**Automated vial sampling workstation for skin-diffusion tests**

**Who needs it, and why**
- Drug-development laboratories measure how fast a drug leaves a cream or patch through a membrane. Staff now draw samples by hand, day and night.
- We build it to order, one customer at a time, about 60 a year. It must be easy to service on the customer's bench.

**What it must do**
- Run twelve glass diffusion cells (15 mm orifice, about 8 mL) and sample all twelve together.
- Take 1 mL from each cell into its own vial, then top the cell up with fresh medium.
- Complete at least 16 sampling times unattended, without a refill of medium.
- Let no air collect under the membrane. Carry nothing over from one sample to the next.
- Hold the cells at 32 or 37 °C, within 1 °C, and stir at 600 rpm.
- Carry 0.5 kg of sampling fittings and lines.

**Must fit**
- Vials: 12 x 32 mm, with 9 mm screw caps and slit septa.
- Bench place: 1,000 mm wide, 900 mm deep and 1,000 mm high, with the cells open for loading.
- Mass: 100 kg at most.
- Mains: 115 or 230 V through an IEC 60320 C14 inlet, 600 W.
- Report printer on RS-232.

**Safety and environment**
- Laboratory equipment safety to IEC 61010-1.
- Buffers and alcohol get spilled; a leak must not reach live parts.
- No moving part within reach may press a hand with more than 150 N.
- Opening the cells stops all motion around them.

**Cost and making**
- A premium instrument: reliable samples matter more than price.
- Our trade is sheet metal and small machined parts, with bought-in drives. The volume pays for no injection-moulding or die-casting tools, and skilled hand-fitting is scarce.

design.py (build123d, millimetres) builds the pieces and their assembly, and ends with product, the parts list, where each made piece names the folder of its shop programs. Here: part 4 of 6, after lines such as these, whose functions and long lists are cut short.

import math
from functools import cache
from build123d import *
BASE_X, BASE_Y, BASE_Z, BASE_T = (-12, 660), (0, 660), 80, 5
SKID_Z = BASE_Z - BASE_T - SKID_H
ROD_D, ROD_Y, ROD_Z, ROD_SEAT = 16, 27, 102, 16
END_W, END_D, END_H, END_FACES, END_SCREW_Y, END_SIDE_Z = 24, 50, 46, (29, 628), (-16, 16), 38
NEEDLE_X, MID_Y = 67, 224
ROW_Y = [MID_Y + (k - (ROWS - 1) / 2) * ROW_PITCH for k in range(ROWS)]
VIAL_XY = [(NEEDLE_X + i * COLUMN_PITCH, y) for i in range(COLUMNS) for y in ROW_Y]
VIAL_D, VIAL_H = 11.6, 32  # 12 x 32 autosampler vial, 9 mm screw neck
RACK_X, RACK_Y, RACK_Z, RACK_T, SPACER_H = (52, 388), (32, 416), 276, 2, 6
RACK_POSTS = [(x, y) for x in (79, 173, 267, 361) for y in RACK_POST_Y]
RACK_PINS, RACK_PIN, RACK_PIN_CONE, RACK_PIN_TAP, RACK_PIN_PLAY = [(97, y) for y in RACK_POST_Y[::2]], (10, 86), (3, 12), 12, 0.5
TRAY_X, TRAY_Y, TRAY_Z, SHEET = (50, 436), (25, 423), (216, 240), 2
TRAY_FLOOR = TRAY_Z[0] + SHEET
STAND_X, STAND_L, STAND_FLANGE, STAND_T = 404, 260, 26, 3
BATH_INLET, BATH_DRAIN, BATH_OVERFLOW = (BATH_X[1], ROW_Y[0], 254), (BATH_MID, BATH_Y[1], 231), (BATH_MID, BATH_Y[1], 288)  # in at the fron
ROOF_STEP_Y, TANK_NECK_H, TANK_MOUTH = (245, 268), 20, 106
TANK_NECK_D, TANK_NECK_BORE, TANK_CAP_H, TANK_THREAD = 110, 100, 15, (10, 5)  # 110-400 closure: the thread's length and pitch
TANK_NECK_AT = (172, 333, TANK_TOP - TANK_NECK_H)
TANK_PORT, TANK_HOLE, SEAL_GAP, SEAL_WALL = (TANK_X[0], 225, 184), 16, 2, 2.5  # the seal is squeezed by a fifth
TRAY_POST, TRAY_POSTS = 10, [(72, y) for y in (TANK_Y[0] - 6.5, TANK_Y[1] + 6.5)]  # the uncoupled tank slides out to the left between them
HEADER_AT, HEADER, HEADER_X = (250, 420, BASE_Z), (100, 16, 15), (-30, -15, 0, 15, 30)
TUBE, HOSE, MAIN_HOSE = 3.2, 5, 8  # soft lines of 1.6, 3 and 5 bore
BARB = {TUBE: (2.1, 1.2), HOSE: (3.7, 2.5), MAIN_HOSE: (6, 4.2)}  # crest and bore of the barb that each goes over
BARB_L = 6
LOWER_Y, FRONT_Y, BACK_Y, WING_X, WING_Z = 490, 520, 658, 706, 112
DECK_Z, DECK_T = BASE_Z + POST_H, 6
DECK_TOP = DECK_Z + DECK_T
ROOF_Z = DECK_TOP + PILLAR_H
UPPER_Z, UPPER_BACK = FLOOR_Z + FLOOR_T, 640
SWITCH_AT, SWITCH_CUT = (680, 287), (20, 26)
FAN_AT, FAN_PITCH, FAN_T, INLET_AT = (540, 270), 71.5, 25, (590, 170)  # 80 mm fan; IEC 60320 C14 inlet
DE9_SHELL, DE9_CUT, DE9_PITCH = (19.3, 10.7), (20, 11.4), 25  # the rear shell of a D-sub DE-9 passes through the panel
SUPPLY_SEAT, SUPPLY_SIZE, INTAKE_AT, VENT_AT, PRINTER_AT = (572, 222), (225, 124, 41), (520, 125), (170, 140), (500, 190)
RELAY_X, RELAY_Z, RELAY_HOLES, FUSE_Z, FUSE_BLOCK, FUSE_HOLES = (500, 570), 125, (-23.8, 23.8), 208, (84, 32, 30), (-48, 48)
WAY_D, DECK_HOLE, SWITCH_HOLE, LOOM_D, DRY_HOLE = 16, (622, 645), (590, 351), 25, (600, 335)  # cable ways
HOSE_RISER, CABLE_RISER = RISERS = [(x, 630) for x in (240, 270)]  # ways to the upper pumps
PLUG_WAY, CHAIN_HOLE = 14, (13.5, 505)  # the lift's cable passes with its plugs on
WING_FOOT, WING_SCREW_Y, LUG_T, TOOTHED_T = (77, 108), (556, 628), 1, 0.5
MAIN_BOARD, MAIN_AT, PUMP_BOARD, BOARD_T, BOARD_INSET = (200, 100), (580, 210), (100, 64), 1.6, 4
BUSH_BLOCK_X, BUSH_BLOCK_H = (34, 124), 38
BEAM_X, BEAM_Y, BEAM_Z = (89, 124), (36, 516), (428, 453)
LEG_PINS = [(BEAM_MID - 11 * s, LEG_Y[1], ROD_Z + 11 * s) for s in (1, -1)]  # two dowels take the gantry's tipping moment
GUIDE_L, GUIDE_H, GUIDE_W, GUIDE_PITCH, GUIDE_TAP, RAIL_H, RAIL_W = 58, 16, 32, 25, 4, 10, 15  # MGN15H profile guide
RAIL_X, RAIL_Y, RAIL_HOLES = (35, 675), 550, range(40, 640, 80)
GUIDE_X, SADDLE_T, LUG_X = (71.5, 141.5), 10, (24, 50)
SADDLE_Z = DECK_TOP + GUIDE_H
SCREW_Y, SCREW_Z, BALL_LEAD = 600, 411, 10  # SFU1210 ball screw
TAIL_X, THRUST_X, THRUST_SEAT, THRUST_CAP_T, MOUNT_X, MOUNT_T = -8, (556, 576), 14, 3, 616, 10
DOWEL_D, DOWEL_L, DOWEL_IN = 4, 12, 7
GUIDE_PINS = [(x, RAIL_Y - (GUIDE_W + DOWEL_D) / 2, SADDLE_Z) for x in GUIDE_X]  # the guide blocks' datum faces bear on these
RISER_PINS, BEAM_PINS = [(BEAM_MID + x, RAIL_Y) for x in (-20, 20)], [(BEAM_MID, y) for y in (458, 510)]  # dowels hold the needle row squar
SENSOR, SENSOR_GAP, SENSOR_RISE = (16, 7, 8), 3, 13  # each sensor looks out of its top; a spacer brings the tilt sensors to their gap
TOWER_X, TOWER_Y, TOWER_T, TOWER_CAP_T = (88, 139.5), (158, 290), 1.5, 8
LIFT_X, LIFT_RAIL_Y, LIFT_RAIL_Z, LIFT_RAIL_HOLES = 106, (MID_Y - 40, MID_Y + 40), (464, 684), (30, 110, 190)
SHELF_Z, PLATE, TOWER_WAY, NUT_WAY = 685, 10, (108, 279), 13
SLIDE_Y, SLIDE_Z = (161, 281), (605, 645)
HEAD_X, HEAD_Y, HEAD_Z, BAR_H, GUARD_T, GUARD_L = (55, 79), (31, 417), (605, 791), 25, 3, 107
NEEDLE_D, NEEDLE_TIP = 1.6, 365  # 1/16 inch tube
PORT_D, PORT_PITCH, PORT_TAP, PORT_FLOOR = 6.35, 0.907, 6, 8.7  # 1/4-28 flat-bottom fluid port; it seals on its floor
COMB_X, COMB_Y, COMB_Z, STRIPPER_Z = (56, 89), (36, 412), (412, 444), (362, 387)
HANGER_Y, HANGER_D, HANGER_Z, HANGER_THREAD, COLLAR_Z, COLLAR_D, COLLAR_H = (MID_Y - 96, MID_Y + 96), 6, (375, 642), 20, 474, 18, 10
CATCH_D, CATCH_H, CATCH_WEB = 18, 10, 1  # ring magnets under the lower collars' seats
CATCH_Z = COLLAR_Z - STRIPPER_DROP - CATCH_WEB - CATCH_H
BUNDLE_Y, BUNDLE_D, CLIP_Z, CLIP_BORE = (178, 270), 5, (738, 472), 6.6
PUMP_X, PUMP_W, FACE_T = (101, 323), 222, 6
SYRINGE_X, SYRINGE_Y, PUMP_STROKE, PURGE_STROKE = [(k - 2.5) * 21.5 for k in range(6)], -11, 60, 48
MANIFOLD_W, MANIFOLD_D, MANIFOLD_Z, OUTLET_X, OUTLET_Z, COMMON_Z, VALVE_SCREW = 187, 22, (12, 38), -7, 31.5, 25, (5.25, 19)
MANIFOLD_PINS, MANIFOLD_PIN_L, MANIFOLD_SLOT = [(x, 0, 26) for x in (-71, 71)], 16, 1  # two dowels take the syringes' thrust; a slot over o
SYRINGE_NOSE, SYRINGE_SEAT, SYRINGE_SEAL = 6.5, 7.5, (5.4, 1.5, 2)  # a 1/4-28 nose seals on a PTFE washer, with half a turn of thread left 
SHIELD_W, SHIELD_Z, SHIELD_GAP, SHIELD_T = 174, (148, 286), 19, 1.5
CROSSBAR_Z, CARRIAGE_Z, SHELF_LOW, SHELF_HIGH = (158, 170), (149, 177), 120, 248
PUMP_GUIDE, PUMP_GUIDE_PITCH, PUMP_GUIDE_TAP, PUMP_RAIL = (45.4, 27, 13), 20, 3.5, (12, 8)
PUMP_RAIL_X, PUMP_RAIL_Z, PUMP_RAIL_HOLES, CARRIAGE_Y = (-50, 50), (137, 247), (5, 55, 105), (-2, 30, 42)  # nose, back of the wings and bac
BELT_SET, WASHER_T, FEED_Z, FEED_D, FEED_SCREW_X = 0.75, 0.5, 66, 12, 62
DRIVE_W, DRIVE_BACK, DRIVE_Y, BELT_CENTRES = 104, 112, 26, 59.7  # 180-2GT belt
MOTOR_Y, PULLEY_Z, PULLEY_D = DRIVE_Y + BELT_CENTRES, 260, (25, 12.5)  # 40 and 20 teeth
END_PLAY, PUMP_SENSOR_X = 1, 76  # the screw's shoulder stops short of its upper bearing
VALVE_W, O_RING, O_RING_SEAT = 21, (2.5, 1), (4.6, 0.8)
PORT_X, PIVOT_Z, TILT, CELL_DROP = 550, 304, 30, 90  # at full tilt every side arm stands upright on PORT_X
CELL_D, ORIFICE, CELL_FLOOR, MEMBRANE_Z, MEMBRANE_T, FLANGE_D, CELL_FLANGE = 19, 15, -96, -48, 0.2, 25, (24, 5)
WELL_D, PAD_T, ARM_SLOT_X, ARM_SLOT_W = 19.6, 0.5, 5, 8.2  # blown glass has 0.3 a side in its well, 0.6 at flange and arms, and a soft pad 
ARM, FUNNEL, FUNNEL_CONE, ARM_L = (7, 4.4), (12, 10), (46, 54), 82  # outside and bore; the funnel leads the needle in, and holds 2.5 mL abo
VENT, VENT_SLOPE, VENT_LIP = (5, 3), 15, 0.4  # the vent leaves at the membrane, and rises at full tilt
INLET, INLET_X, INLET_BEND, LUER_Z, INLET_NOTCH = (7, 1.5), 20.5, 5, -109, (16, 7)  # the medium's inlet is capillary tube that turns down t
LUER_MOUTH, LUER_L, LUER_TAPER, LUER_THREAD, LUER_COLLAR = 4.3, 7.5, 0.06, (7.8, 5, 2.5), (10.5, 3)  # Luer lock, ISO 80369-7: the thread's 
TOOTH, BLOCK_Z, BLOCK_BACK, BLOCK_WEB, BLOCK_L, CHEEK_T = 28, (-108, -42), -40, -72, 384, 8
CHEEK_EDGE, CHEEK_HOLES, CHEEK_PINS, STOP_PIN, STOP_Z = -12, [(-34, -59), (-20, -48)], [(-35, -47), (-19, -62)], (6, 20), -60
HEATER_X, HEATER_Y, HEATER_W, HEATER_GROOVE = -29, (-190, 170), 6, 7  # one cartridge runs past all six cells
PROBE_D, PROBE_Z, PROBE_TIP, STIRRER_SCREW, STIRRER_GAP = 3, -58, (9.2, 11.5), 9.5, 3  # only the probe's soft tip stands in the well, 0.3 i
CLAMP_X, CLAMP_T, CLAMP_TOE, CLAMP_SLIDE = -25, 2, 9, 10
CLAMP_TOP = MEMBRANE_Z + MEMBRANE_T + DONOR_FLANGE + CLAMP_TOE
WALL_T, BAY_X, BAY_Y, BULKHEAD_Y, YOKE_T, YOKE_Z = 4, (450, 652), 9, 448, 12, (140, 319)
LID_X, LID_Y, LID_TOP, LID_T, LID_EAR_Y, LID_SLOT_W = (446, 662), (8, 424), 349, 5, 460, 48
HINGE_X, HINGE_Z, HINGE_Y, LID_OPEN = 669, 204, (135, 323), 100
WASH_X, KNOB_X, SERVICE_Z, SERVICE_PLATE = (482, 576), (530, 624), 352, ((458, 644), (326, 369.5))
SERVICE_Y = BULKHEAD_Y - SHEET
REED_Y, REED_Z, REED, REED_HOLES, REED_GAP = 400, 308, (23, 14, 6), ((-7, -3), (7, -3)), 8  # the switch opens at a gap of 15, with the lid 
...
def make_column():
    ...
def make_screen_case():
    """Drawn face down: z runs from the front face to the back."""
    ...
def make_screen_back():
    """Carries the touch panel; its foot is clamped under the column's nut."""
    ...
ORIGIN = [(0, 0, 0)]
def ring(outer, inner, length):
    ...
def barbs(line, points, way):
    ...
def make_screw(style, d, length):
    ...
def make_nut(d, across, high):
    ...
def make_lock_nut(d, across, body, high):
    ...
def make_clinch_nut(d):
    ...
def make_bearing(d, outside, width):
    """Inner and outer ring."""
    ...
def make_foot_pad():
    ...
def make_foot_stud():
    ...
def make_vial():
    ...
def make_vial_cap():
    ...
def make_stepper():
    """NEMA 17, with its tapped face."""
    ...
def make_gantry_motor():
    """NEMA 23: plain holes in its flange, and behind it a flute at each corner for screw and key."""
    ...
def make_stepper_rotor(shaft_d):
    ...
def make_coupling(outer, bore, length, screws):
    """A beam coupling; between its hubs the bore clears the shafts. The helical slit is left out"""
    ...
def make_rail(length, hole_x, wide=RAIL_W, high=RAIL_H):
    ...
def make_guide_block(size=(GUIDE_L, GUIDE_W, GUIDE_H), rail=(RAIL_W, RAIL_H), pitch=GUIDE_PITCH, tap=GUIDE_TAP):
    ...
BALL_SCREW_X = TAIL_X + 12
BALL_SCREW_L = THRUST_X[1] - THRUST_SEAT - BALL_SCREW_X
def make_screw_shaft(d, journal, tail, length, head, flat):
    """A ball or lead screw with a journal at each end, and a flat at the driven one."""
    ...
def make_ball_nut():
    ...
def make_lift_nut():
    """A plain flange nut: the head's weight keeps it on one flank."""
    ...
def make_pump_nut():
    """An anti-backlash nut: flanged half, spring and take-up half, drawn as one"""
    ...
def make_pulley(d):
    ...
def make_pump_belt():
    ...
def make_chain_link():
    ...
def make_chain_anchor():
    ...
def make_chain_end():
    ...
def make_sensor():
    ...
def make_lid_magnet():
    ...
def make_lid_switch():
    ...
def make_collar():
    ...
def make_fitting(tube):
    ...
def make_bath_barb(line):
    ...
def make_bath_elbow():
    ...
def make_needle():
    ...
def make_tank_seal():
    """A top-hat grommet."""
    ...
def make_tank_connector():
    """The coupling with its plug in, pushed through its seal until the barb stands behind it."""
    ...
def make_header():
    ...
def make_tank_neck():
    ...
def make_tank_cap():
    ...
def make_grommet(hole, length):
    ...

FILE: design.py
def clip_radius(bore):
    return max(5, math.ceil(bore / 2 + 0.5))


def make_tube_clip(bore):
    r = clip_radius(bore)
    with BuildPart() as p:
        slab(Y, (-5, 5), [(CLIP_REACH + 5, 0), (CLIP_REACH + 5, 2), (r, 2), (r, 2 * r, r - 1), (-r, 2 * r, r - 1), (-r, 0, 2)])
        holes(bore, 10, [(0, -5, r)], Y)
        holes(4.5, 2, [(CLIP_REACH, 0, 0)], Z)
    return p.part


def make_barrel(bore, outer):
    nut, tip = min(outer + 2, 19) / 2, 1 - SYRINGE_NOSE
    with BuildPart() as p:
        turned([(0.6, tip), (2.7, tip), (PORT_D / 2, tip + 0.5), (PORT_D / 2, 1), (nut, 1), (nut, 14), (outer / 2, 16), (outer / 2, 102), (bore / 2, 102), (bore / 2, 16), (0.6, 16)])
    return p.part


PLUNGER_TOP = CROSSBAR_Z[0] - MANIFOLD_Z[1]


def make_plunger(bore, rod):
    with BuildPart() as p:
        turned([(0, 17), (bore / 2 - 0.01, 17), (bore / 2 - 0.01, 25), (rod / 2, 25), (rod / 2, PLUNGER_TOP - 9), (3.5, PLUNGER_TOP - 9), (3.5, PLUNGER_TOP), (0, PLUNGER_TOP)])
        holes(3, 6, [(0, 0, PLUNGER_TOP)], -Z)
    return p.part


VALVE_PORTS = [(0, 0, COMMON_Z), (OUTLET_X, 0, OUTLET_Z)]


def make_valve():
    with BuildPart() as p:
        block(about(0, VALVE_W), (0, 12), (11, 37))
        pins(18, 24, [(0, 12, 24)], Y)
        barbs(TUBE, [(0, 36, 24)], Y)
        holes(2.5, 10, [(s * VALVE_SCREW[0], 0, VALVE_SCREW[1]) for s in (-1, 1)], Y)
        holes(1.2, 5, VALVE_PORTS, Y)
        holes(*O_RING_SEAT, VALVE_PORTS, Y)
    return p.part


def make_o_ring():
    with BuildPart() as p:
        Torus(sum(O_RING) / 2, O_RING[1] / 2)
    return p.part


def make_selector():
    """Joins the third ports of a bank's six valves to the tank or to waste."""
    back = FACE_T + FEED_D
    with BuildPart() as p:
        block(about(0, 2 * FEED_SCREW_X + 10), (FACE_T, back), about(FEED_Z, 12))
        barbs(TUBE, [(x, back, FEED_Z) for x in SYRINGE_X], Y)
        block(about(0, 26), (FACE_T, back + 6), (FEED_Z + 6, FEED_Z + 40))
        barbs(HOSE, [(x, back + 6, FEED_Z + 14) for x in (-7, 7)], Y)
        passes(FEED_SCREWS)
    return p.part


def make_tilt_motor():
    with BuildPart() as p:
        slab(Y, (0, 44), rect((-22, 22), (-22, 22), 3))
        slab(Z, (-76, -22), rect((-21, 21), (1, 43), 3))
        holes(10.1, 30, ORIGIN, Y)
        holes(4, 8, [(x, 0, z) for x, z in square(0, 0, 32)], Y)
    return p.part


def make_tilt_shaft():
    reach = BULKHEAD_Y + PLATE - MID_Y - BLOCK_L / 2
    with BuildPart() as p:
        pins(10, reach + 29.8, [(0, -reach, 0)], Y)
        block((-5, 5), (-reach, 12 - reach), (4.5, 6), CUT)
    return p.part


def luer_cone(length):
    """The corners of a Luer taper, from the socket's mouth inward."""
    return [(LUER_MOUTH / 2, 0), ((LUER_MOUTH - LUER_TAPER * length) / 2, length)]


LUER_AT = Pos(INLET_X, 0, LUER_Z)


def make_cell():
    r, flange, neck, arm = CELL_D / 2, CELL_FLANGE[0] / 2, MEMBRANE_Z - CELL_FLANGE[1], Pos(0, 0, -CELL_DROP) * Rot(0, TILT, 0)
    slope = X.rotate(Axis.Y, VENT_SLOPE)
    vent = Vector(ORIFICE / 2, 0, MEMBRANE_Z - VENT_LIP - VENT[1] / 2 / slope.X)

    def port(k, start, mode):
        turned([(0, start), (ARM[k] / 2, start), (ARM[k] / 2, FUNNEL_CONE[0]), (FUNNEL[k] / 2, FUNNEL_CONE[1]), (FUNNEL[k] / 2, ARM_L), (0, ARM_L)], arm, mode)

    def inlet(k, start, mode):
        with BuildLine(Plane.XZ, mode=Mode.PRIVATE) as path:
            FilletPolyline((start, -CELL_DROP), (INLET_X, -CELL_DROP), (INLET_X, LUER_Z), radius=INLET_BEND)
        with BuildSketch(Plane((start, 0, -CELL_DROP), z_dir=X), mode=Mode.PRIVATE) as section:
            Circle(INLET[k] / 2)
        sweep(section.sketch, path.wire(), mode=mode)

    with BuildPart() as p:
        turned([(0, CELL_FLOOR), (r - 1, CELL_FLOOR), (r, CELL_FLOOR + 1), (r, neck), (flange, neck), (flange, MEMBRANE_Z), (0, MEMBRANE_Z)])
        port(0, 8, Mode.ADD)
        pins(VENT[0], 11, [vent + slope * 3], slope)
        inlet(0, 8, Mode.ADD)
        pins(*LUER_THREAD[:2], [LUER_AT.position], Z)
        holes(ORIFICE, MEMBRANE_Z - CELL_FLOOR - 2, [(0, 0, MEMBRANE_Z)], -Z)
        port(1, 4, CUT)
        holes(VENT[1], 15, [vent - slope], slope)
        inlet(1, 6, CUT)
        turned([(0, 0), *luer_cone(LUER_L), (0, LUER_L)], LUER_AT, CUT)
    return p.part


def make_luer_connector():
    """A male Luer with its lock collar. It stays on the hose when the cell is taken out."""
    (collar, back), (d, length, _), bore, gap = LUER_COLLAR, LUER_THREAD, BARB[TUBE][1] / 2, 1.5
    with BuildPart() as p:
        turned([(bore, -back), (collar / 2, -back), (collar / 2, length), (d / 2, length), (d / 2, -gap), (LUER_MOUTH / 2, -gap), *luer_cone(LUER_L - gap), (bore, LUER_L - gap)])
        barbs(TUBE, [(0, 0, -back)], -Z)
    return p.part


def make_heater():
    with BuildPart() as p:
        slab(Y, HEATER_Y, rect(about(HEATER_X, HEATER_W), about(HEATER_Z, HEATER_W), 0.5))
    return p.part


def make_stir_bar():
    with BuildPart() as p:
        pins(3, 10, [(-5, 0, 1.5)], X)
    return p.part


def make_stirrer_motor():
    with BuildPart() as p:
        slab(Z, (-12, 0), rect(about(0, 25), about(0, 25), 2))
        holes(3.1, 10, ORIGIN, -Z)
        holes(2.9, 12, [(s * STIRRER_SCREW, s * STIRRER_SCREW, 0) for s in (-1, 1)], -Z)
    return p.part


def make_cut_out():
    with BuildPart() as p:
        slab(Z, (0, 1), rect((-16, 16), (-4, 4), 3))
        pins(16, 9, ORIGIN, Z)
        holes(3.4, 1, [(x, 0, 0) for x in (-12, 12)], Z)
    return p.part


def make_wash_pump():
    with BuildPart() as p:
        slab(Y, (-2, 0), rect(about(0, 2 * WASH_EAR + 8), (-4, 4), 3.5))
        pins(32, 19, ORIGIN, -Y)
        fillet(p.edges().sort_by(Axis.Y)[0], 3)
        pins(24.5, 55, ORIGIN, Y)
        block((-12, 12), (-16, -6), (0, 19))
        pins(4, 30 - BARB_L, [(x, -11, 0) for x in (-8, 8)], Z)
        barbs(TUBE, [(x, -11, 30 - BARB_L) for x in (-8, 8)], Z)
        holes(19.2, 14, [(0, -19, 0)], Y)
        holes(3.4, 2, [(x, 0, 0) for x in (-WASH_EAR, WASH_EAR)], -Y)
    return p.part


def make_wash_rotor():
    with BuildPart() as p:
        pins(19, 15, [(0, -20.1, 0)], Y)
        holes(3, 3, [(6 * math.cos(k * math.tau / 3), -20.1, 6 * math.sin(k * math.tau / 3)) for k in range(3)], Y)
    return p.part


def make_fuse_holder():
    with BuildPart() as p:
        turned([(0, -24), (4, -24), (4, -10), (5, -10), (5, 0), (8, 0), (8, 4), (6.5, 4), (6, 13), (5, 14), (0, 14)])
    return p.part


def make_hinge_foot():
    with BuildPart() as p:
        slab(X, (BAY_X[1] + WALL_T - HINGE_X, -5), rect((-18, 18), (-20, 0), 3))
        holes(12.4, 12.2, [(0, -6.1, 0)], Y)
        pins(12, 11.9, [(0, -18, 0), (0, 6.1, 0)], Y)
        pins(4, 40, [(0, -20, 0)], Y)
        holes(4.5, 10, [(-5, y, LEAF_Z[0]) for y in HINGE_HOLE_Y], -X)
    return p.part


def make_hinge_leaf():
    with BuildPart() as p:
        slab(X, (LID_X[1] - HINGE_X, -3), rect((-18, 18), (1, 20), 3))
        holes(12.4, 12, [(0, -18, 0), (0, 6, 0)], Y)
        pins(12, 12, [(0, -6, 0)], Y)
        with Locations(Rot(0, 90 - LID_OPEN, 0)):
            block((0, 10), (-6, 6), (-5, 5))  # stop lug
        holes(4.02, 12, [(0, -6, 0)], Y)
        holes(4.5, 4, [(-3, y, LEAF_Z[1]) for y in HINGE_HOLE_Y], -X)
    return p.part


def make_switch_body():
    wide, high = SWITCH_CUT
    with BuildPart() as p:
        slab(Y, (-2.5, 0), rect(about(0, wide + 5), about(0, high + 5), 1))
        block(about(0, wide - 0.1), (0, 20), about(0, high - 0.1))
        slab(X, (-4, 4), [(SHEET, -high / 2 - 0.5), (9, 0.1 - high / 2), (9, high / 2 - 0.1), (SHEET, high / 2 + 0.5)])  # snap arms
        block((-7.5, 7.5), (-2.5, 3), (-10.5, 10.5), CUT)
    return p.part


def make_switch_rocker():
    with BuildPart() as p:
        slab(X, (-7.5, 7.5), [(3, -10.5), (3, 10.5), (-3, 10.5), (-3.5, 0), (-6.5, -10.5)])
    return p.part


def make_supply():
    with BuildPart() as p:
        block(about(0, SUPPLY_SIZE[0]), about(0, SUPPLY_SIZE[1]), (0, SUPPLY_SIZE[2]))
        block((SUPPLY_SIZE[0] / 2 - 18, SUPPLY_SIZE[0]), about(0, 100), (18, 50), CUT)  # terminal strip
        holes(4, 6, SUPPLY_HOLES, Z)
    return p.part


def make_relay():
    with BuildPart() as p:
        block((-29, 29), (-22, 22), (0, 23))
        for x in RELAY_HOLES:
            block(about(x, 11), (-5, 5), (3, 23), CUT)
        holes(4.5, 3, [(x, 0, 0) for x in RELAY_HOLES], Z)
    return p.part


def make_fuse_block():
    with BuildPart() as p:
        slab(Z, (0, FUSE_BLOCK[2]), rect(about(0, FUSE_BLOCK[0]), about(0, FUSE_BLOCK[1]), 2))
        slab(Z, (0, 3), rect((FUSE_HOLES[0] - 6, FUSE_HOLES[1] + 6), (-7, 7), 3))
        holes(4.5, 3, [(x, 0, 0) for x in FUSE_HOLES], Z)
    return p.part


def make_printer_socket():
    with BuildPart() as p:
        slab(Y, (0, 1), rect(about(0, 31), about(0, 12.5), 1))
        for span, (wide, high) in (((-8, 0), DE9_SHELL), ((1, 7), (16.3, 7.9))):
            narrow = wide / 2 - high * math.tan(math.radians(10))
            slab(Y, span, [(-narrow, -high / 2, 2), (narrow, -high / 2, 2), (wide / 2, high / 2, 2), (-wide / 2, high / 2, 2)])
        holes(3.2, 1, [(x, 0, 0) for x in about(0, DE9_PITCH)], Y)
    return p.part


def make_fan():
    with BuildPart() as p:
        slab(Z, (0, FAN_T), rect(about(0, 80), about(0, 80), 4))
        holes(76, FAN_T, ORIGIN, Z)
        pins(32, FAN_T, ORIGIN, Z)
        with PolarLocations(0, 4):
            block((0, 39), (-1.5, 1.5), (0, 3))
        holes(4.4, FAN_T, [(*q, 0) for q in square(0, 0, FAN_PITCH)], Z)
    return p.part


def make_inlet():
    with BuildPart() as p:
        slab(Y, (0, 3), rect((-25, 25), (-18, 18), 4))
        slab(Y, (-42, 0), rect((-14, 14), (-16, 16), 2))
        slab(Y, (-14, 3), [(-12, -4), (12, -4), (12, 7), (7, 12), (-7, 12), (-12, 7)], CUT)
        holes(3.4, 3, [(x, 0, 0) for x in about(0, 40)], Y)
    return p.part


def make_touch_panel():
    with BuildPart() as p:
        slab(Y, (-6, 0), rect(about(0, BEZEL[0]), about(0, BEZEL[1]), 4))
        chamfer(p.faces().sort_by(Axis.Y)[0].edges(), 2.5)
        slab(Y, (0, CASE[1]), rect(about(0, SCREEN_CUT[0] - 1), about(0, SCREEN_CUT[1] - 1), 2))
        block(about(0, DISPLAY[0] + 2.4), (-6, -3), about(0, DISPLAY[1] + 2.4), CUT)
        block(about(0, PLUG_BAY[0]), (2, CASE[1]), (-CASE[2] / 2, PLUG_BAY[1] - SCREEN_CUT[1] / 2), CUT)  # its socket faces down
        holes(3, 1, [LAMP_AT], Y)
        holes(4, 10, SCREEN_SCREWS.entries, -Y)
    return p.part


def make_display():
    with BuildPart() as p:
        block(about(0, DISPLAY[0]), (-4.5, -3), about(0, DISPLAY[1]))
    return p.part


# ================================================================ assembly
def each(places, make, *sizes):
    piece = make(*sizes)
    return [at * piece for at in places]

def fitted(piece):
    s, places = FITTED[piece]
    return each(places, make_screw, s.style, s.d, s.length)


def along_screw(x):
    return facing((x, SCREW_Y, SCREW_Z), X, Z)


SEATS_608 = [along_screw(x) for x in (BALL_SCREW_X - 7, THRUST_X[1] - THRUST_SEAT, THRUST_X[1] - 7)]
SEATS_625 = within(PUMPS, Pos(0, DRIVE_Y, SHELF_LOW + PLATE - 5), Pos(0, DRIVE_Y, SHELF_HIGH)) + [Pos(LIFT_X, MID_Y, FOOT_TOP - 5)]
SEATS_6800 = [facing((x, y, PIVOT_Z), Y) for x in PIVOT_X for y in (BAY_Y + YOKE_T - 5, BULKHEAD_Y)]
SYRINGES = [Pos(x, SYRINGE_Y, MANIFOLD_Z[1]) for x in SYRINGE_X]
TILT_MOTORS = [Pos(x, BULKHEAD_Y + PLATE, PIVOT_Z) for x in PIVOT_X]
STIRRER_SEATS = within(CELLS, Pos(0, 0, BLOCK_Z[0] - STIRRER_GAP))
FITTINGS = within(PUMPS, *[facing((x + OUTLET_X, -MANIFOLD_D, OUTLET_Z), -Y) for x in SYRINGE_X]) + [Pos(NEEDLE_X, y, HEAD_Z[1]) for y in ROW_Y]
SENSORS = within(PUMPS, facing(PUMP_SENSOR_SCREW.entries[0], Y, X)) + [facing(q, s.way, X) for s in (GANTRY_SENSOR_SCREWS, LIFT_SENSOR_SCREWS, TILT_SENSOR_SCREWS) for q in s.entries]
SPACERS = [Pos(*q, RACK_Z + RACK_T + k * (RACK_T + SPACER_H)) for k in (0, 1) for q in RACK_POSTS]
SPACERS += within([MAIN_BOARD_AT], *[Pos(x, y, -SPACER_H) for x, y, _ in board_holes(MAIN_BOARD)])
SPACERS += within(within(PUMPS, PUMP_BOARD_AT), *[Pos(x, y, -SPACER_H) for x, y, _ in board_holes(PUMP_BOARD)])
LID_WASHERS = [facing(q, -X) for q in LID_SCREWS.entries]
GROMMETS = [  # host, piece, hole, length, place
    *[("Deck-1", "Deck grommet", WAY_D, DECK_T, facing((*q, DECK_Z), -Z)) for q in (*RISERS, DECK_HOLE)],
    ("Deck-1", "Chain grommet", PLUG_WAY, DECK_T, facing((*CHAIN_HOLE, DECK_Z), -Z)),
    *[("Upper floor-1", "Floor grommet", WAY_D, UPPER_Z - ROOF_Z, Pos(*q, UPPER_Z)) for q in RISERS],
    ("Bulkhead-1", "Bulkhead grommet", LOOM_D, PLATE, facing((LOOM_HOLE[0], BULKHEAD_Y, LOOM_HOLE[1]), -Y)),
    ("Left wall-1", "Partition grommet", LOOM_D, WALL_T, facing((BAY_X[0], *DRY_HOLE), X)),
    ("Right wall-1", "Mains grommet", WAY_D, WALL_T, facing((BAY_X[1], *SWITCH_HOLE), -X)),
    ("Tower cover-1", "Tower grommet", PLUG_WAY, TOWER_T, facing(TOWER_EXIT, Y)),
    ("Motor shelf-1", "Shelf grommet", PLUG_WAY, PLATE, Pos(*TOWER_WAY, SHELF_Z + PLATE)),
]
DOWELS = [  # host, mouth of its seat, way into the host
    *[("Bush block-1", q, Y) for q in LEG_PINS],
    *[("Saddle-1", q, Z) for q in GUIDE_PINS],
    *[("Saddle-1", (*q, SADDLE_Z + SADDLE_T), -Z) for q in RISER_PINS],
    *[("Riser-1", (*q, BEAM_Z[1]), -Z) for q in RISER_PINS],
    *[("Beam-1", (*q, BEAM_Z[1]), -Z) for q in BEAM_PINS],
    *[(f"Heater block-{k + 1}", spots([at], (x, -s * BLOCK_L / 2, z))[0], way * s) for k, (at, way) in enumerate(zip(CRADLES, (Y, -Y))) for s in (1, -1) for x, z in CHEEK_PINS],
]
GANTRY_DOWELS = sum(not host.startswith("Heater") for host, *_ in DOWELS)
CLINCH_NUTS = [  # host, place
    *[("Tray stand-1", facing(q - Z * STAND_T, -Z)) for q in TRAY_SCREWS.entries[len(TRAY_POSTS):]],
    *[("Wing-1", facing(q, X)) for q in WING_FOOT_SCREWS.entries],
    ("Bridge cover-1", facing(PEDESTAL_FEET[2], -Z)),
]


def grommets(piece):
    return [at * make_grommet(hole, length) for _, name, hole, length, at in GROMMETS if name == piece]


PUMP_SCREW_L, LIFT_SCREW_L = SHELF_HIGH - PUMP_FOOT.Z - END_PLAY, LIFT_COUPLING_AT.position.Z - FOOT_TOP

if __name__ == "__main__":
    inner_608, outer_608 = make_bearing(8, 22, 7)
    inner_625, outer_625 = make_bearing(5, 16, 5)
    inner_6800, outer_6800 = make_bearing(10, 19, 5)
    assembly = Compound(children=[
        Pos() * make_base_plate(),  # Base plate-1
        *each(SKIDS, make_skid),  # Skid
        *each(FEET, make_foot_pad),  # Foot pad
        *each(FEET, make_foot_stud),  # Foot stud
        *each(within(FEET, Pos(0, 0, SKID_Z - 8.4)), make_nut, 10, 16, 8.4),  # Nut M10
        *each(END_BLOCKS, make_rod_end_block),  # Rod end block
        facing((END_FACES[0] - ROD_SEAT, ROD_Y, ROD_Z), X) * ring(ROD_D, 0, END_FACES[1] - END_FACES[0] + 2 * ROD_SEAT),  # Front rod-1
        *each([facing((x, ROD_Y, ROD_Z), way) for x, way in zip(END_FACES, (X, -X))], ring, 30, ROD_D - 0.5, 3),  # Buffer
        *each(PUMP_POSTS + LOWER_REAR + UPPER_REAR, make_post),  # Post
        *each(PILLARS, make_pillar),  # Pillar
        *each(FRAMES, make_bridge_frame),  # Bridge frame
        Pos() * make_deck(),  # Deck-1
        Pos() * make_left_panel(),  # Left panel-1
        Pos() * make_wing(),  # Wing-1
        Pos() * make_bridge_panel(),  # Bridge panel-1
        Pos() * make_bridge_cover(),  # Bridge cover-1
        Pos() * make_back_panel(),  # Back panel-1
        Pos() * make_floor_shim(),  # Floor shim-1
        Pos() * make_upper_floor(),  # Upper floor-1
        Pos() * make_upper_roof(),  # Upper roof-1
        *each([Pos(x, FRONT_Y, UPPER_Z) for x in (LEFT_X - SHEET, RIGHT_X)], make_upper_side),  # Upper side
        Pos() * make_upper_back(),  # Upper back-1
        SUPPLY_AT * make_supply(),  # Power supply-1
        *each(RELAYS, make_relay),  # Heater relay
        FUSE_BLOCK_AT * make_fuse_block(),  # Fuse block-1
        MAIN_BOARD_AT * make_controller_board(),  # Controller board-1
        *each(EARTH_SEATS, ring, 8, 4.3, TOOTHED_T),  # Toothed washer
        *each(within(EARTH_SEATS, Pos(0, 0, TOOTHED_T)), ring, 9, 4.3, LUG_T),  # Earth lug
        facing(WING_STUD, -Z) * ring(4, 0, 10),  # Earth stud-1
        Pos(PRINTER_AT[0], BACK_FACE, PRINTER_AT[1]) * make_printer_socket(),  # Printer socket-1
        facing((FAN_AT[0], BACK_Y, FAN_AT[1]), -Y, X) * make_fan(),  # Fan-1
        Pos(INLET_AT[0], BACK_FACE, INLET_AT[1]) * make_inlet(),  # Mains inlet-1
        Pos(SWITCH_AT[0], FRONT_Y, SWITCH_AT[1]) * make_switch_body(),  # Mains switch-1
        Pos(SWITCH_AT[0], FRONT_Y, SWITCH_AT[1]) * make_switch_rocker(),  # Switch rocker-1
        Pos() * make_tank(),  # Tank-1
        facing(TANK_PORT, -X) * make_tank_seal(),  # Tank seal-1
        facing(TANK_PORT, -X) * make_tank_connector(),  # Tank connector-1
        Pos(HEADER_AT) * make_header(),  # Medium header-1
        Pos(TANK_NECK_AT) * make_tank_neck(),  # Tank neck-1
        Pos(TANK_NECK_AT) * Pos(0, 0, TANK_NECK_H) * make_tank_cap(),  # Tank cap-1
        STAND_AT * make_tray_stand(),  # Tray stand-1
        *each([Pos(*q, BASE_Z) for q in TRAY_POSTS], make_tray_post),  # Tray post
        *each([at for _, at in CLINCH_NUTS], make_clinch_nut, 4),  # Clinch nut
        facing(TAB_SCREW.entries[0], Y) * make_clinch_nut(3),  # Clinch nut M3-1

        *each([Pos(*q, TRAY_FLOOR) for q in RACK_PINS], make_rack_pin),  # Rack pin
        Pos() * make_tray(),  # Tray-1
        Pos() * make_wash_bath(),  # Wash bath-1
        *each([Pos(*q, TRAY_FLOOR) for q in RACK_POSTS], make_rack_post),  # Rack post
        Pos(0, 0, RACK_Z) * make_rack_floor(),  # Rack floor-1
        *each([Pos(0, 0, RACK_Z + k * (RACK_T + SPACER_H)) for k in (1, 2)], make_rack_grid),  # Rack grid
        *each(SPACERS, ring, 6, 3.2, SPACER_H),  # Spacer
        *each([Pos(*q, RACK_Z + RACK_T) for q in VIAL_XY], make_vial),  # Vial
        *each([Pos(*q, RACK_Z + RACK_T) for q in VIAL_XY], make_vial_cap),  # Vial cap
        Pos() * make_bush_block(),  # Bush block-1
        *each([facing((x, ROD_Y, ROD_Z), way) for x, way in zip(BUSH_BLOCK_X, (X, -X))], ring, 28, ROD_D + 0.04, 37),  # Ball bush 16
        Pos() * make_leg(),  # Leg-1
        *each([facing(way * DOWEL_IN + q, -way) for _, q, way in DOWELS], ring, DOWEL_D, 0, DOWEL_L),  # Dowel
        Pos() * make_knee_plate(),  # Knee plate-1
        Pos() * make_knee_hood(),  # Knee hood-1
        Pos() * make_beam(),  # Beam-1
        Pos() * make_tongue(),  # Tongue-1
        Pos() * make_riser(),  # Riser-1
        Pos() * make_saddle(),  # Saddle-1
        Pos(RAIL_X[0], RAIL_Y, DECK_TOP) * make_rail(RAIL_X[1] - RAIL_X[0], RAIL_HOLES),  # Gantry rail-1
        *each(GUIDES[:2], make_guide_block),  # Gantry guide
        Pos() * make_tail_bracket(),  # Tail bracket-1
        Pos() * make_thrust_bracket(),  # Thrust bracket-1
        Pos() * make_thrust_cap(),  # Thrust cap-1
        Pos() * make_motor_bracket(),  # Motor bracket-1
        along_screw(BALL_SCREW_X) * make_screw_shaft(12, 8, 7, BALL_SCREW_L, 36, 13),  # Ball screw-1
        along_screw(LUG_X[0]) * make_ball_nut(),  # Ball nut-1
        along_screw(THRUST_X[1]) * make_nut(8, 13, 4),  # Thin nut M8-1
        *[at * inner_608 for at in SEATS_608],  # Bearing 608 inner
        *[at * outer_608 for at in SEATS_608],  # Bearing 608 outer
        GANTRY_COUPLING_AT * make_coupling(25, 8, 30, GANTRY_COUPLING_SCREWS),  # Gantry coupling-1
        GANTRY_MOTOR_AT * make_gantry_motor(),  # Gantry motor-1
        GANTRY_MOTOR_AT * make_stepper_rotor(8),  # Gantry rotor-1
        ANCHOR_AT * make_chain_anchor(),  # Chain anchor-1
        *each(LINKS, make_chain_link),  # Chain link
        CHAIN_END_AT * make_chain_end(),  # Chain end-1
        *each(SENSORS, make_sensor),  # Sensor
        *each(within(SENSORS[-2:], Pos(0, 0, -SENSOR_RISE)), ring, 7, 4.2, SENSOR_RISE),  # Sensor spacer
        Pos() * make_spine(),  # Spine-1
        Pos() * make_spine_shim(),  # Spine shim-1
        Pos() * make_tower_foot(),  # Tower foot-1
        Pos() * make_motor_shelf(),  # Motor shelf-1
        Pos() * make_tower_cap(),  # Tower cap-1
        Pos() * make_tower_cover(),  # Tower cover-1
        *each(CLIPS + BEAM_CLIPS[:1], make_tube_clip, CLIP_BORE),  # Tube clip
        *each(WASTE_CLIPS[:2] + BEAM_CLIPS[1:], make_tube_clip, 2 * HOSE),  # Hose clip
        WASTE_CLIPS[2] * make_tube_clip(HOSE + TUBE),  # Drain clip-1
        *each(LIFT_RAILS, make_rail, LIFT_RAIL_Z[1] - LIFT_RAIL_Z[0], LIFT_RAIL_HOLES),  # Lift rail
        *each(GUIDES[2:], make_guide_block),  # Lift guide
        SCREW_FEET[0] * TURNED * make_screw_shaft(8, 5, 12, LIFT_SCREW_L, 12, 11),  # Lift screw-1
        *each(within(SCREW_FEET, facing((0, 0, -5), -Z)), make_lock_nut, 5, 8, 4.7, 6.2),  # Lock nut M5
        *each(SCREW_FEET, make_foot_cap),  # Foot cap
        Pos(LIFT_X, MID_Y, SLIDE_Z[1]) * make_lift_nut(),  # Lift nut-1
        LIFT_COUPLING_AT * make_coupling(18, 5, 25, LIFT_COUPLING_SCREWS),  # Lift coupling-1
        Pos() * make_lift_slide(),  # Lift slide-1
        Pos() * make_home_flag(),  # Home flag-1
        *each(FLAGS, make_sensor_flag),  # Sensor flag
        Pos() * make_needle_bar(),  # Needle bar-1
        Pos() * make_carrier_bar(),  # Carrier bar-1
        *each(HEAD_ENDS, make_head_stile),  # Head stile
        *each(HEAD_ENDS, make_end_guard),  # End guard
        *each(SIDE_GUARDS, make_side_guard),  # Side guard
        Pos() * make_long_guard(),  # Long guard-1
        *each([Pos(NEEDLE_X, y, NEEDLE_TIP) for y in ROW_Y], make_needle),  # Needle
        *each(FITTINGS[:12], make_fitting, TUBE),  # Media fitting
        *each(FITTINGS[12:], make_fitting, NEEDLE_D),  # Fitting
        facing(BATH_DRAIN, Y) * make_bath_barb(TUBE),  # Bath barb-1
        facing(BATH_OVERFLOW, Y) * make_bath_barb(HOSE),  # Overflow barb-1
        facing(BATH_INLET, X, Y) * make_bath_elbow(),  # Bath elbow-1
        Pos() * make_needle_guide(),  # Needle guide-1
        *each([Pos(NEEDLE_X, y, CATCH_Z) for y in HANGER_Y], ring, CATCH_D, HANGER_D + 1, CATCH_H),  # Catch magnet
        Pos() * make_stripper_bar(),  # Stripper bar-1
        *each([Pos(NEEDLE_X, y, HANGER_Z[0]) for y in HANGER_Y], make_hanger_rod),  # Hanger rod
        *each([Pos(NEEDLE_X, y, STRIPPER_Z[1]) for y in HANGER_Y], make_nut, 6, 10, 5.2),  # Nut M6
        *each(COLLARS, make_collar),  # Collar
        *each(PUMPS, make_pump_face),  # Pump face
        *each(PUMPS, make_pump_lower_shelf),  # Pump lower shelf
        *each(PUMPS, make_pump_upper_shelf),  # Pump upper shelf
        *each(PUMPS, make_pump_carriage),  # Pump carriage
        *each(PUMPS, make_crossbar),  # Crossbar
        *each(PUMP_RAILS, make_rail, PUMP_RAIL_Z[1] - PUMP_RAIL_Z[0], PUMP_RAIL_HOLES, *PUMP_RAIL),  # Pump rail
        *each(PUMP_GUIDES, make_guide_block, PUMP_GUIDE, PUMP_RAIL, PUMP_GUIDE_PITCH, PUMP_GUIDE_TAP),  # Pump guide
        *each(SCREW_FEET[1:], make_screw_shaft, 8, 5, 12, PUMP_SCREW_L, 27, 15),  # Pump screw
        *each(within(PUMPS, Pos(0, DRIVE_Y, CARRIAGE_Z[1])), make_pump_nut),  # Pump nut
        *[at * inner_625 for at in SEATS_625],  # Bearing 625 inner
        *[at * outer_625 for at in SEATS_625],  # Bearing 625 outer
        *each(STATORS, make_stepper),  # Stepper motor
        *each(MOTORS, make_stepper_rotor, 5),  # Stepper rotor
        *each(within(PUMPS, Pos(0, DRIVE_Y, PULLEY_Z)), make_pulley, PULLEY_D[0]),  # Screw pulley
        *each(within(PUMPS, Pos(0, MOTOR_Y, PULLEY_Z)), make_pulley, PULLEY_D[1]),  # Motor pulley
        *each(PUMPS, make_pump_belt),  # Pump belt
        *each(PUMPS, make_manifold),  # Manifold
        *each(within(PUMPS, *[facing(Y * FACE_T + q, -Y) for q in MANIFOLD_PINS]), ring, DOWEL_D, 0, MANIFOLD_PIN_L),  # Manifold dowel
        *each(within(PUMPS, *[facing(q, Y) for q in MANIFOLD_SCREWS.points]), ring, 6, 2.7, WASHER_T),  # Washer M2.5
        *each(within(within(PUMPS, *SYRINGES), Pos(0, 0, -SYRINGE_SEAT)), ring, *SYRINGE_SEAL),  # Syringe seal
        *each(within(PUMPS, *[Pos(x, 0, 0) for x in SYRINGE_X]), make_valve),  # Valve
        *each(within(PUMPS, *[facing(Vector(x, O_RING_SEAT[1] / 2, 0) + q, Y) for x in SYRINGE_X for q in VALVE_PORTS]), make_o_ring),  # Valve O-ring
        *each(PUMPS[2:], make_syringe_backing),  # Syringe backing
        *each(PUMPS, make_selector),  # Selector
        *each(within(PUMPS, *[Pos(q - Z * WASHER_T) for q in PUMP_MOTOR_SCREWS.points]), ring, 7, 3.2, WASHER_T),  # Washer M3
        *each(within(PUMPS[:2], *SYRINGES), make_barrel, 14.57, 18),  # Media barrel
        *each(within(PUMPS[:2], *SYRINGES), make_plunger, 14.57, 6),  # Media plunger
        *each(within(PUMPS[2:], *SYRINGES), make_barrel, 4.61, 9),  # Sample barrel
        *each(within(PUMPS[2:], *SYRINGES), make_plunger, 4.61, 3),  # Sample plunger
        *each(PUMPS, make_pump_shield),  # Pump shield
        *each(within(PUMPS, *[facing(q, -Y) for q in SHIELD_SCREWS.entries]), ring, 6, 3.2, SHIELD_GAP),  # Shield spacer
        *each(PUMPS[:2], make_media_cover),  # Media cover
        *each(PUMPS[:2], make_cover_top),  # Cover top
        *each(PUMPS[2:], make_sample_cover),  # Sample cover
        *each(within(PUMPS, PUMP_BOARD_AT), make_pump_board),  # Pump board
        Pos() * make_bulkhead(),  # Bulkhead-1
        Pos() * make_yoke(),  # Yoke-1
        *each([facing(q - Y * STOP_PIN[1] / 2, Y) for q in STOP_PINS], ring, STOP_PIN[0], 0, STOP_PIN[1]),  # Stop pin
        Pos() * make_service_plate(),  # Service plate-1
        Pos() * make_fascia(),  # Fascia-1
        Pos() * make_left_wall(),  # Left wall-1
        Pos() * make_right_wall(),  # Right wall-1
        Pos() * make_lid(),  # Lid-1
        facing((LID_X[0] + LID_T, REED_Y, REED_Z + REED[1] + REED_GAP), X, Y) * make_lid_magnet(),  # Lid magnet-1
        REED_AT * make_lid_switch(),  # Lid switch-1
        *each(HINGES, make_hinge_foot),  # Hinge foot
        *each(HINGES, make_hinge_leaf),  # Hinge leaf
        *each(TILT_MOTORS, make_tilt_motor),  # Tilt motor
        *each(TILT_MOTORS, make_tilt_shaft),  # Tilt shaft
        *[at * inner_6800 for at in SEATS_6800],  # Bearing 6800 inner
        *[at * outer_6800 for at in SEATS_6800],  # Bearing 6800 outer
        *each(SEATS_6800[::2], make_stub_shaft),  # Stub shaft
        *each(within(CRADLES, *[Pos(0, y, 0) for y in about(0, BLOCK_L + CHEEK_T)]), make_cheek),  # Cheek
        *each(CRADLES, make_heater_block),  # Heater block
        *each(CRADLES, make_heater),  # Heater
        *each(within(CRADLES, CUT_OUT_AT), make_cut_out),  # Thermal cut-out
        *each(within(CELLS, facing((-PROBE_TIP[1], 0, PROBE_Z), -X)), ring, PROBE_D, 0, 28),  # Cell probe
        *each(within(CELLS, facing((-PROBE_TIP[0], 0, PROBE_Z), -X)), ring, PROBE_D, 0, PROBE_TIP[1] - PROBE_TIP[0]),  # Probe tip
        *each(within(STIRRER_SEATS, *[Pos(s * STIRRER_SCREW, s * STIRRER_SCREW, 0) for s in (-1, 1)]), ring, 5, 2.7, STIRRER_GAP),  # Stirrer spacer
        *each(STIRRER_SEATS, make_stirrer_motor),  # Stirrer motor
        *each(within(STIRRER_SEATS, Pos(0, 0, -9.9)), ring, 3, 0, 15.4 + STIRRER_GAP),  # Stirrer rotor
        *each(within(CELLS, Pos(0, 0, BLOCK_Z[0] + 1)), make_magnet_hub),  # Magnet hub
        *each(within(CELLS, Pos(0, 0, BLOCK_Z[0] + 6)), ring, 15, 0, 3),  # Drive magnet
        *each(within(CELLS, Pos(0, 0, CELL_FLOOR - PAD_T)), ring, CELL_D, 0, PAD_T),  # Cell pad
        *each(CELLS, make_cell),  # Cell
        *each(within(CELLS, LUER_AT), make_luer_connector),  # Luer connector
        *each(within(CELLS, Pos(0, 0, CELL_FLOOR + 2)), make_stir_bar),  # Stir bar
        *each(within(CELLS, Pos(0, 0, MEMBRANE_Z)), ring, 25, 0, MEMBRANE_T),  # Membrane
        *each(within(CELLS, Pos(0, 0, MEMBRANE_Z + MEMBRANE_T)), make_donor),  # Donor
        *each(within(CELLS, Pos(CLAMP_X, 0, BLOCK_Z[1])), ring, 7, 4.2, CLAMP_TOP - CLAMP_T - BLOCK_Z[1]),  # Clamp spacer
        *each(CELLS, make_cell_clamp),  # Cell clamp
        *each(WASH_PUMPS, make_wash_pump),  # Wash pump
        *each(WASH_PUMPS, make_wash_rotor),  # Wash rotor
        *each([facing((x, SERVICE_Y, SERVICE_Z), -Y) for x in KNOB_X], make_fuse_holder),  # Fuse holder
        PEDESTAL_AT * make_pedestal(),  # Pedestal-1
        COLUMN_AT * make_column(),  # Column-1
        *each(within([COLUMN_AT], Pos(0, 0, SPIGOT_H + 1 - SLEEVE_L), Pos(0, 0, 0.5)), ring, COLUMN_SEAT + 0.08, SPIGOT_D + 0.04, SLEEVE_L),  # Column bush
        COLUMN_AT * Pos(0, 0, NECK_Z + BACK_T) * make_nut(NECK_D, 24, 8),  # Thin nut M16-1
        CASE_AT * Rot(-90, 0, 0) * make_screen_case(),  # Screen case-1
        CASE_AT * make_screen_back(),  # Screen back-1
        CASE_AT * make_touch_panel(),  # Touch panel-1
        CASE_AT * make_display(),  # Display-1
        CASE_AT * facing(LAMP_AT, Y) * ring(3, 0, 1),  # Pilot lens-1
        *grommets("Deck grommet"),  # Deck grommet
        *grommets("Chain grommet"),  # Chain grommet
        *grommets("Floor grommet"),  # Floor grommet
        *grommets("Bulkhead grommet"),  # Bulkhead grommet
        *grommets("Tower grommet"),  # Tower grommet
        *grommets("Shelf grommet"),  # Shelf grommet
        *grommets("Partition grommet"),  # Partition grommet
        *grommets("Mains grommet"),  # Mains grommet
        *each([facing(q, s.way) for s in (WING_SCREWS, INLET_SCREWS, PRINTER_SCREWS) for q in s.entries], make_nut, 3, 5.5, 2.4),  # Nut M3
        *each(within(EARTH_SEATS[-2:], Pos(0, 0, TOOTHED_T + LUG_T)), make_nut, 4, 7, 3.2),  # Nut M4
        *each(LID_WASHERS, ring, 9, 4.3, 0.8),  # Washer M4
        *each(within(LID_WASHERS, Pos(0, 0, 0.8)) + [facing(q, -Y) for q in FAN_SCREWS.entries], make_lock_nut, 4, 7, 3.2, 5),  # Lock nut M4
        *fitted("Black thumb screw M4x20"),  # Black thumb screw M4x20
        *fitted("Black thumb screw M6x12"),  # Black thumb screw M6x12
        *fitted("Button screw M3x6"),  # Button screw M3x6
        *fitted("Button screw M3x8"),  # Button screw M3x8
        *fitted("Button screw M3x10"),  # Button screw M3x10
        *fitted("Button screw M3x25"),  # Button screw M3x25
        *fitted("Button screw M4x6"),  # Button screw M4x6
        *fitted("Button screw M4x8"),  # Button screw M4x8
        *fitted("Button screw M4x10"),  # Button screw M4x10
        *fitted("Button screw M4x12"),  # Button screw M4x12
        *fitted("Button screw M4x16"),  # Button screw M4x16
        *fitted("Button screw M4x35"),  # Button screw M4x35
        *fitted("Button screw M5x12"),  # Button screw M5x12
        *fitted("Cap screw M2.5x20"),  # Cap screw M2.5x20
        *fitted("Cap screw M2.5x30"),  # Cap screw M2.5x30
        *fitted("Cap screw M3x8"),  # Cap screw M3x8
        *fitted("Cap screw M3x10"),  # Cap screw M3x10
        *fitted("Cap screw M3x12"),  # Cap screw M3x12
        *fitted("Cap screw M3x14"),  # Cap screw M3x14
        *fitted("Cap screw M3x16"),  # Cap screw M3x16
        *fitted("Cap screw M3x30"),  # Cap screw M3x30
        *fitted("Cap screw M3x35"),  # Cap screw M3x35
        *fitted("Cap screw M4x6"),  # Cap screw M4x6
        *fitted("Cap screw M4x8"),  # Cap screw M4x8
        *fitted("Cap screw M4x10"),  # Cap screw M4x10
        *fitted("Cap screw M4x12"),  # Cap screw M4x12
        *fitted("Cap screw M4x16"),  # Cap screw M4x16
        *fitted("Cap screw M4x20"),  # Cap screw M4x20
        *fitted("Cap screw M4x30"),  # Cap screw M4x30
        *fitted("Cap screw M4x35"),  # Cap screw M4x35
        *fitted("Dome screw M3x8"),  # Dome screw M3x8
        *fitted("Dome screw M3x25"),  # Dome screw M3x25
        *fitted("Dome screw M4x10"),  # Dome screw M4x10
        *fitted("Dome screw M4x12"),  # Dome screw M4x12
        *fitted("Dome screw M4x20"),  # Dome screw M4x20
        *fitted("Dome screw M4x25"),  # Dome screw M4x25
        *fitted("Dome screw M5x16"),  # Dome screw M5x16
        *fitted("Dome screw M5x25"),  # Dome screw M5x25
        *fitted("Dome screw M5x55"),  # Dome screw M5x55
        *fitted("Flat screw M3x8"),  # Flat screw M3x8
        *fitted("Flat screw M3x10"),  # Flat screw M3x10
        *fitted("Flat screw M4x8"),  # Flat screw M4x8
        *fitted("Flat screw M4x12"),  # Flat screw M4x12
        *fitted("Flat screw M4x16"),  # Flat screw M4x16
        *fitted("Flat screw M4x25"),  # Flat screw M4x25
        *fitted("Flat screw M5x20"),  # Flat screw M5x20
        *fitted("Flat screw M5x65"),  # Flat screw M5x65
        *fitted("Red thumb screw M4x10"),  # Red thumb screw M4x10
        *fitted("Red thumb screw M6x25"),  # Red thumb screw M6x25
        *fitted("Set screw M3x5"),  # Set screw M3x5
        *fitted("Set screw M3x6"),  # Set screw M3x6
        *fitted("Set screw M4x6"),  # Set screw M4x6
        *fitted("Set screw M4x8"),  # Set screw M4x8
        *fitted("Set screw M4x12"),  # Set screw M4x12
        *fitted("White thumb screw M4x8"),  # White thumb screw M4x8
    ])


# ================================================================ product
ALU, SHEET_ALU, POM = "aluminium 6061-T6", "aluminium 5052-H32", "acetal (POM)"
WHITE, BLUE, SATIN = "#e4e4e2 paint", "#0072f0 clear", "anodised aluminium"
MADE = [  # material, finish, pieces
    ("mild steel S235", WHITE, ["Base plate"]),
    (ALU, WHITE, ["Skid", "Rod end block", "Bush block", "Leg", "Beam", "Spine", "Tower cap", "Needle bar", "Pump face", "Bulkhead", "Pedestal", "Column", "Tray post"]),
    (ALU, SATIN, ["Post", "Pillar", "Bridge frame", "Deck", "Floor shim", "Riser", "Saddle", "Tail bracket", "Thrust bracket", "Thrust cap", "Foot cap", "Motor bracket", "Spine shim", "Tower foot", "Motor shelf", "Lift slide",
                  "Carrier bar", "Head stile", "Pump lower shelf", "Pump upper shelf", "Pump carriage", "Crossbar", "Yoke", "Cheek", "Heater block", "Magnet hub"]),
    ("aluminium 7075-T6", WHITE, ["Tongue", "Knee plate"]),
    (SHEET_ALU, WHITE, ["Left panel", "Wing", "Bridge panel", "Bridge cover", "Back panel", "Upper floor", "Upper roof", "Upper side", "Upper back", "Tray", "Tray stand", "Knee hood", "Tower cover",
                        "Pump shield", "Fascia", "Left wall", "Right wall", "Screen case", "Screen back", "Rack floor", "Rack grid", "Service plate", "Sensor flag"]),
    ("acrylic", BLUE, ["Home flag", "End guard", "Side guard", "Long guard", "Media cover", "Cover top", "Sample cover", "Lid"]),
    (POM, "white plastic", ["Rack post", "Wash bath", "Stripper bar", "Syringe backing"]),
    (POM, "black plastic", ["Needle guide"]),
    (POM, "#b9a48c plastic", ["Manifold"]),
    ("PTFE", "white plastic", ["Donor"]),
    ("HDPE", "#ecebf2 plastic", ["Tank"]),
    ("stainless steel 303", "stainless steel", ["Stub shaft", "Rack pin"]),
    ("stainless steel 304", "stainless steel", ["Hanger rod", "Cell clamp"]),
    ("FR4", "green", ["Controller board", "Pump board"]),
]


def thread(male, d, starts, way, length, pitch=None):
    return [{"male": male, "d": d, "pitch": pitch or PITCH[d], "from": list(Vector(q)), "to": list(Vector(q) + way * length)} for q in starts]


def bought(name, material, finish, grams, threads=None, **more):
    return {"bought": name, "material": material, "finish": finish, "grams": grams, **({"threads": threads} if threads else {}), **more}


def screw_entry(s):
    standard, finish = STYLES[s.style]
    if standard:
        return {"bought": f"{standard} M{s.d}x{s.length}", "finish": finish}
    return bought(f"thumb screw M{s.d}x{s.length}, {THUMB_HEADS[s.style, s.d][0]} mm plastic head", "stainless steel 304", finish, s.d * s.length // 12, thread(True, s.d, ORIGIN, -Z, s.length))


def side_taps(screws, outer):
    return thread(False, screws.d, [(outer / 2, 0, q.Z) for q in screws.points], -X, outer / 2 - 2)


STEEL, BRIGHT = "hardened shaft steel", "stainless steel"
FOOT, CHAIN, HINGE = "levelling foot M10, 49 mm pad", "cable chain 16 x 25, pitch 27, R32", "adjustable torque hinge 36 mm, 0.5 N m, with stop"
GANTRY_MOTOR, STEPPER = "stepper motor NEMA 23 with encoder, 24 V 2 A, 0.9 N m", "stepper motor NEMA 17 with encoder, 24 V 1.2 A, 0.3 N m"
TILT_MOTOR, STIRRER = "stepper gear motor NEMA 17 with encoder and self-locking worm gearbox 30:1, 24 V 1.2 A, 4 N m", "flat brushless motor 25 mm with speed control, 24 V 1.5 W"
BALL_SCREW, LIFT_SCREW, PUMP_SCREW = "ball screw SFU1210 x 601 with nut", "lead screw Tr8x2 x 218 with flange nut", "lead screw Tr8x2 x 156 with anti-backlash nut 15 x 30"
LONG_GUIDE, SHORT_GUIDE, SMALL_GUIDE = "linear guide MGN15H, 640 rail, two blocks", "linear guide MGN15H, 220 rail", "linear guide MGN12H, 110 rail"
SMALL_SYRINGE, LARGE_SYRINGE = "glass syringe 1 mL, 60 mm stroke, PTFE tip", "glass syringe 10 mL, 60 mm stroke, PTFE tip"
WASH_PUMP, ROCKER, PANEL = "peristaltic pump with gear motor, 24 V 5 W", "two-pole lit rocker switch 250 V 10 A", "8 inch touch panel, 24 V 8 W"
PROBE = "sheathed thermistor probe 3 x 30, 10k, with silicone tip"
GUIDE_TAPS, PORT_THREAD = thread(False, 3, [(*q, GUIDE_H) for q in square(0, 0, GUIDE_PITCH)], -Z, GUIDE_TAP), thread(True, PORT_D, ORIGIN, -Z, 4.5)
PLUNGER_TAP, PULLEY_TAP = thread(False, 3, [(0, 0, PLUNGER_TOP)], -Z, 6), thread(False, 3, [(8, 0, 3)], -X, 5.5)

TAIL_THREAD, BARB_THREAD, NOSE_THREAD = thread(True, 5, [(0, 0, -12)], Z, 8), thread(True, PORT_D, ORIGIN, -Z, 7), thread(True, PORT_D, [(0, 0, 1)], -Z, SYRINGE_NOSE)
BOUGHT = {
    "Foot pad": bought(FOOT, "PA6-GF30", "black plastic", 28), "Foot stud": bought(FOOT, "stainless steel 304", BRIGHT, 42, thread(True, 10, [(0, 0, 32)], Z, 40)),
    "Front rod": bought("ground shaft 16 h6 x 631", STEEL, "chrome", 995),
    "Buffer": bought("rubber buffer washer 15.5 x 30 x 3", "rubber NBR", "black rubber", 2),
    "Ball bush 16": bought("stainless linear ball bearing LMS16UU", "stainless steel 420", "blackened steel", 69),
    "Power supply": bought("enclosed power supply 115/230 V to 24 V 600 W, with terminal cover", SHEET_ALU, "aluminium", 950, thread(False, 4, SUPPLY_HOLES, Z, 6)),
    "Heater relay": bought("solid-state relay, 60 V DC 25 A, 3 to 32 V input", "PBT-GF30 V0", "black plastic", 95),
    "Fuse block": bought("covered blade fuse block with negative bar, 32 V, four 3 A fuses and one of 5 A", "PBT-GF30 V0", "black plastic", 90),
    "Earth lug": bought("ring terminal M4", "brass C260", "tin", 0.4), "Toothed washer": bought("toothed lock washer DIN 6798 A4.3", "stainless steel 304", BRIGHT, 0.1),
    "Printer socket": bought("D-sub DE-9 panel socket", "mild steel S235", "tin", 6), "Lid switch": bought("flat reed switch, normally open, 5 V 10 mA", "PBT-GF30", "black plastic", 3),
    "Fan": bought("fan 80 x 25, 24 V 2 W", "PBT-GF30 V0", "black plastic", 85),
    "Mains inlet": bought("IEC C14 inlet with filter and fuse, 250 V 10 A", "PA6 V0", "black plastic", 60),
    "Mains switch": bought(ROCKER, "PA6 V0", "black plastic", 10), "Switch rocker": bought(ROCKER, "PC V0", "#0b8a55 plastic", 2),
    "Spacer": bought("nylon spacer 6 x 3.2 x 6", "PA6", "white plastic", 0.2), "Shield spacer": bought("spacer 6 x 3.2 x 19", ALU, "aluminium", 1),
    "Clamp spacer": bought("silicone sleeve 7 x 4.2 x 12", "silicone", "black rubber", 0.4),  # lifts the loosened clamp; drawn as squeezed
    "Tank connector": bought("self-sealing quick coupling, 12 mm stem", "PP", "white plastic", 6), "Tank seal": bought("top-hat grommet for a 16 mm hole", "rubber EPDM", "black rubber", 1.5),
    "Medium header": bought("five-way hose distributor", "PP", "white plastic", 18),
    "Tank neck": bought("spin-weld tank neck 110-400", "HDPE", "white plastic", 38, thread(True, TANK_NECK_D, [(0, 0, TANK_NECK_H - TANK_CAP_H)], Z, *TANK_THREAD)),
    "Tank cap": bought("vented screw cap 110-400 with liner", "PP", "white plastic", 36, thread(False, TANK_NECK_D, [(0, 0, -TANK_CAP_H)], Z, *TANK_THREAD)),
    **{name: bought(f"rubber grommet for a {d} mm hole", "rubber EPDM", "black rubber", 0.5) for _, name, d, *_ in GROMMETS},
    "Vial": bought("amber autosampler vial 12 x 32", "glass", "#8a3c12 plastic", 2.4, thread(True, 9, [(0, 0, VIAL_H - 5.5)], Z, 5.5, 2)),
    "Vial cap": bought("9 mm screw cap with slit septum", "PP", "#1437b8 plastic", 0.4, thread(False, 9, [(0, 0, VIAL_H - 5.5)], Z, 5.5, 2)),
    "Gantry rail": bought(LONG_GUIDE, STEEL, BRIGHT, 680), "Gantry guide": bought(LONG_GUIDE, STEEL, BRIGHT, 92, GUIDE_TAPS),
    "Lift rail": bought(SHORT_GUIDE, STEEL, BRIGHT, 233), "Lift guide": bought(SHORT_GUIDE, STEEL, BRIGHT, 92, GUIDE_TAPS),
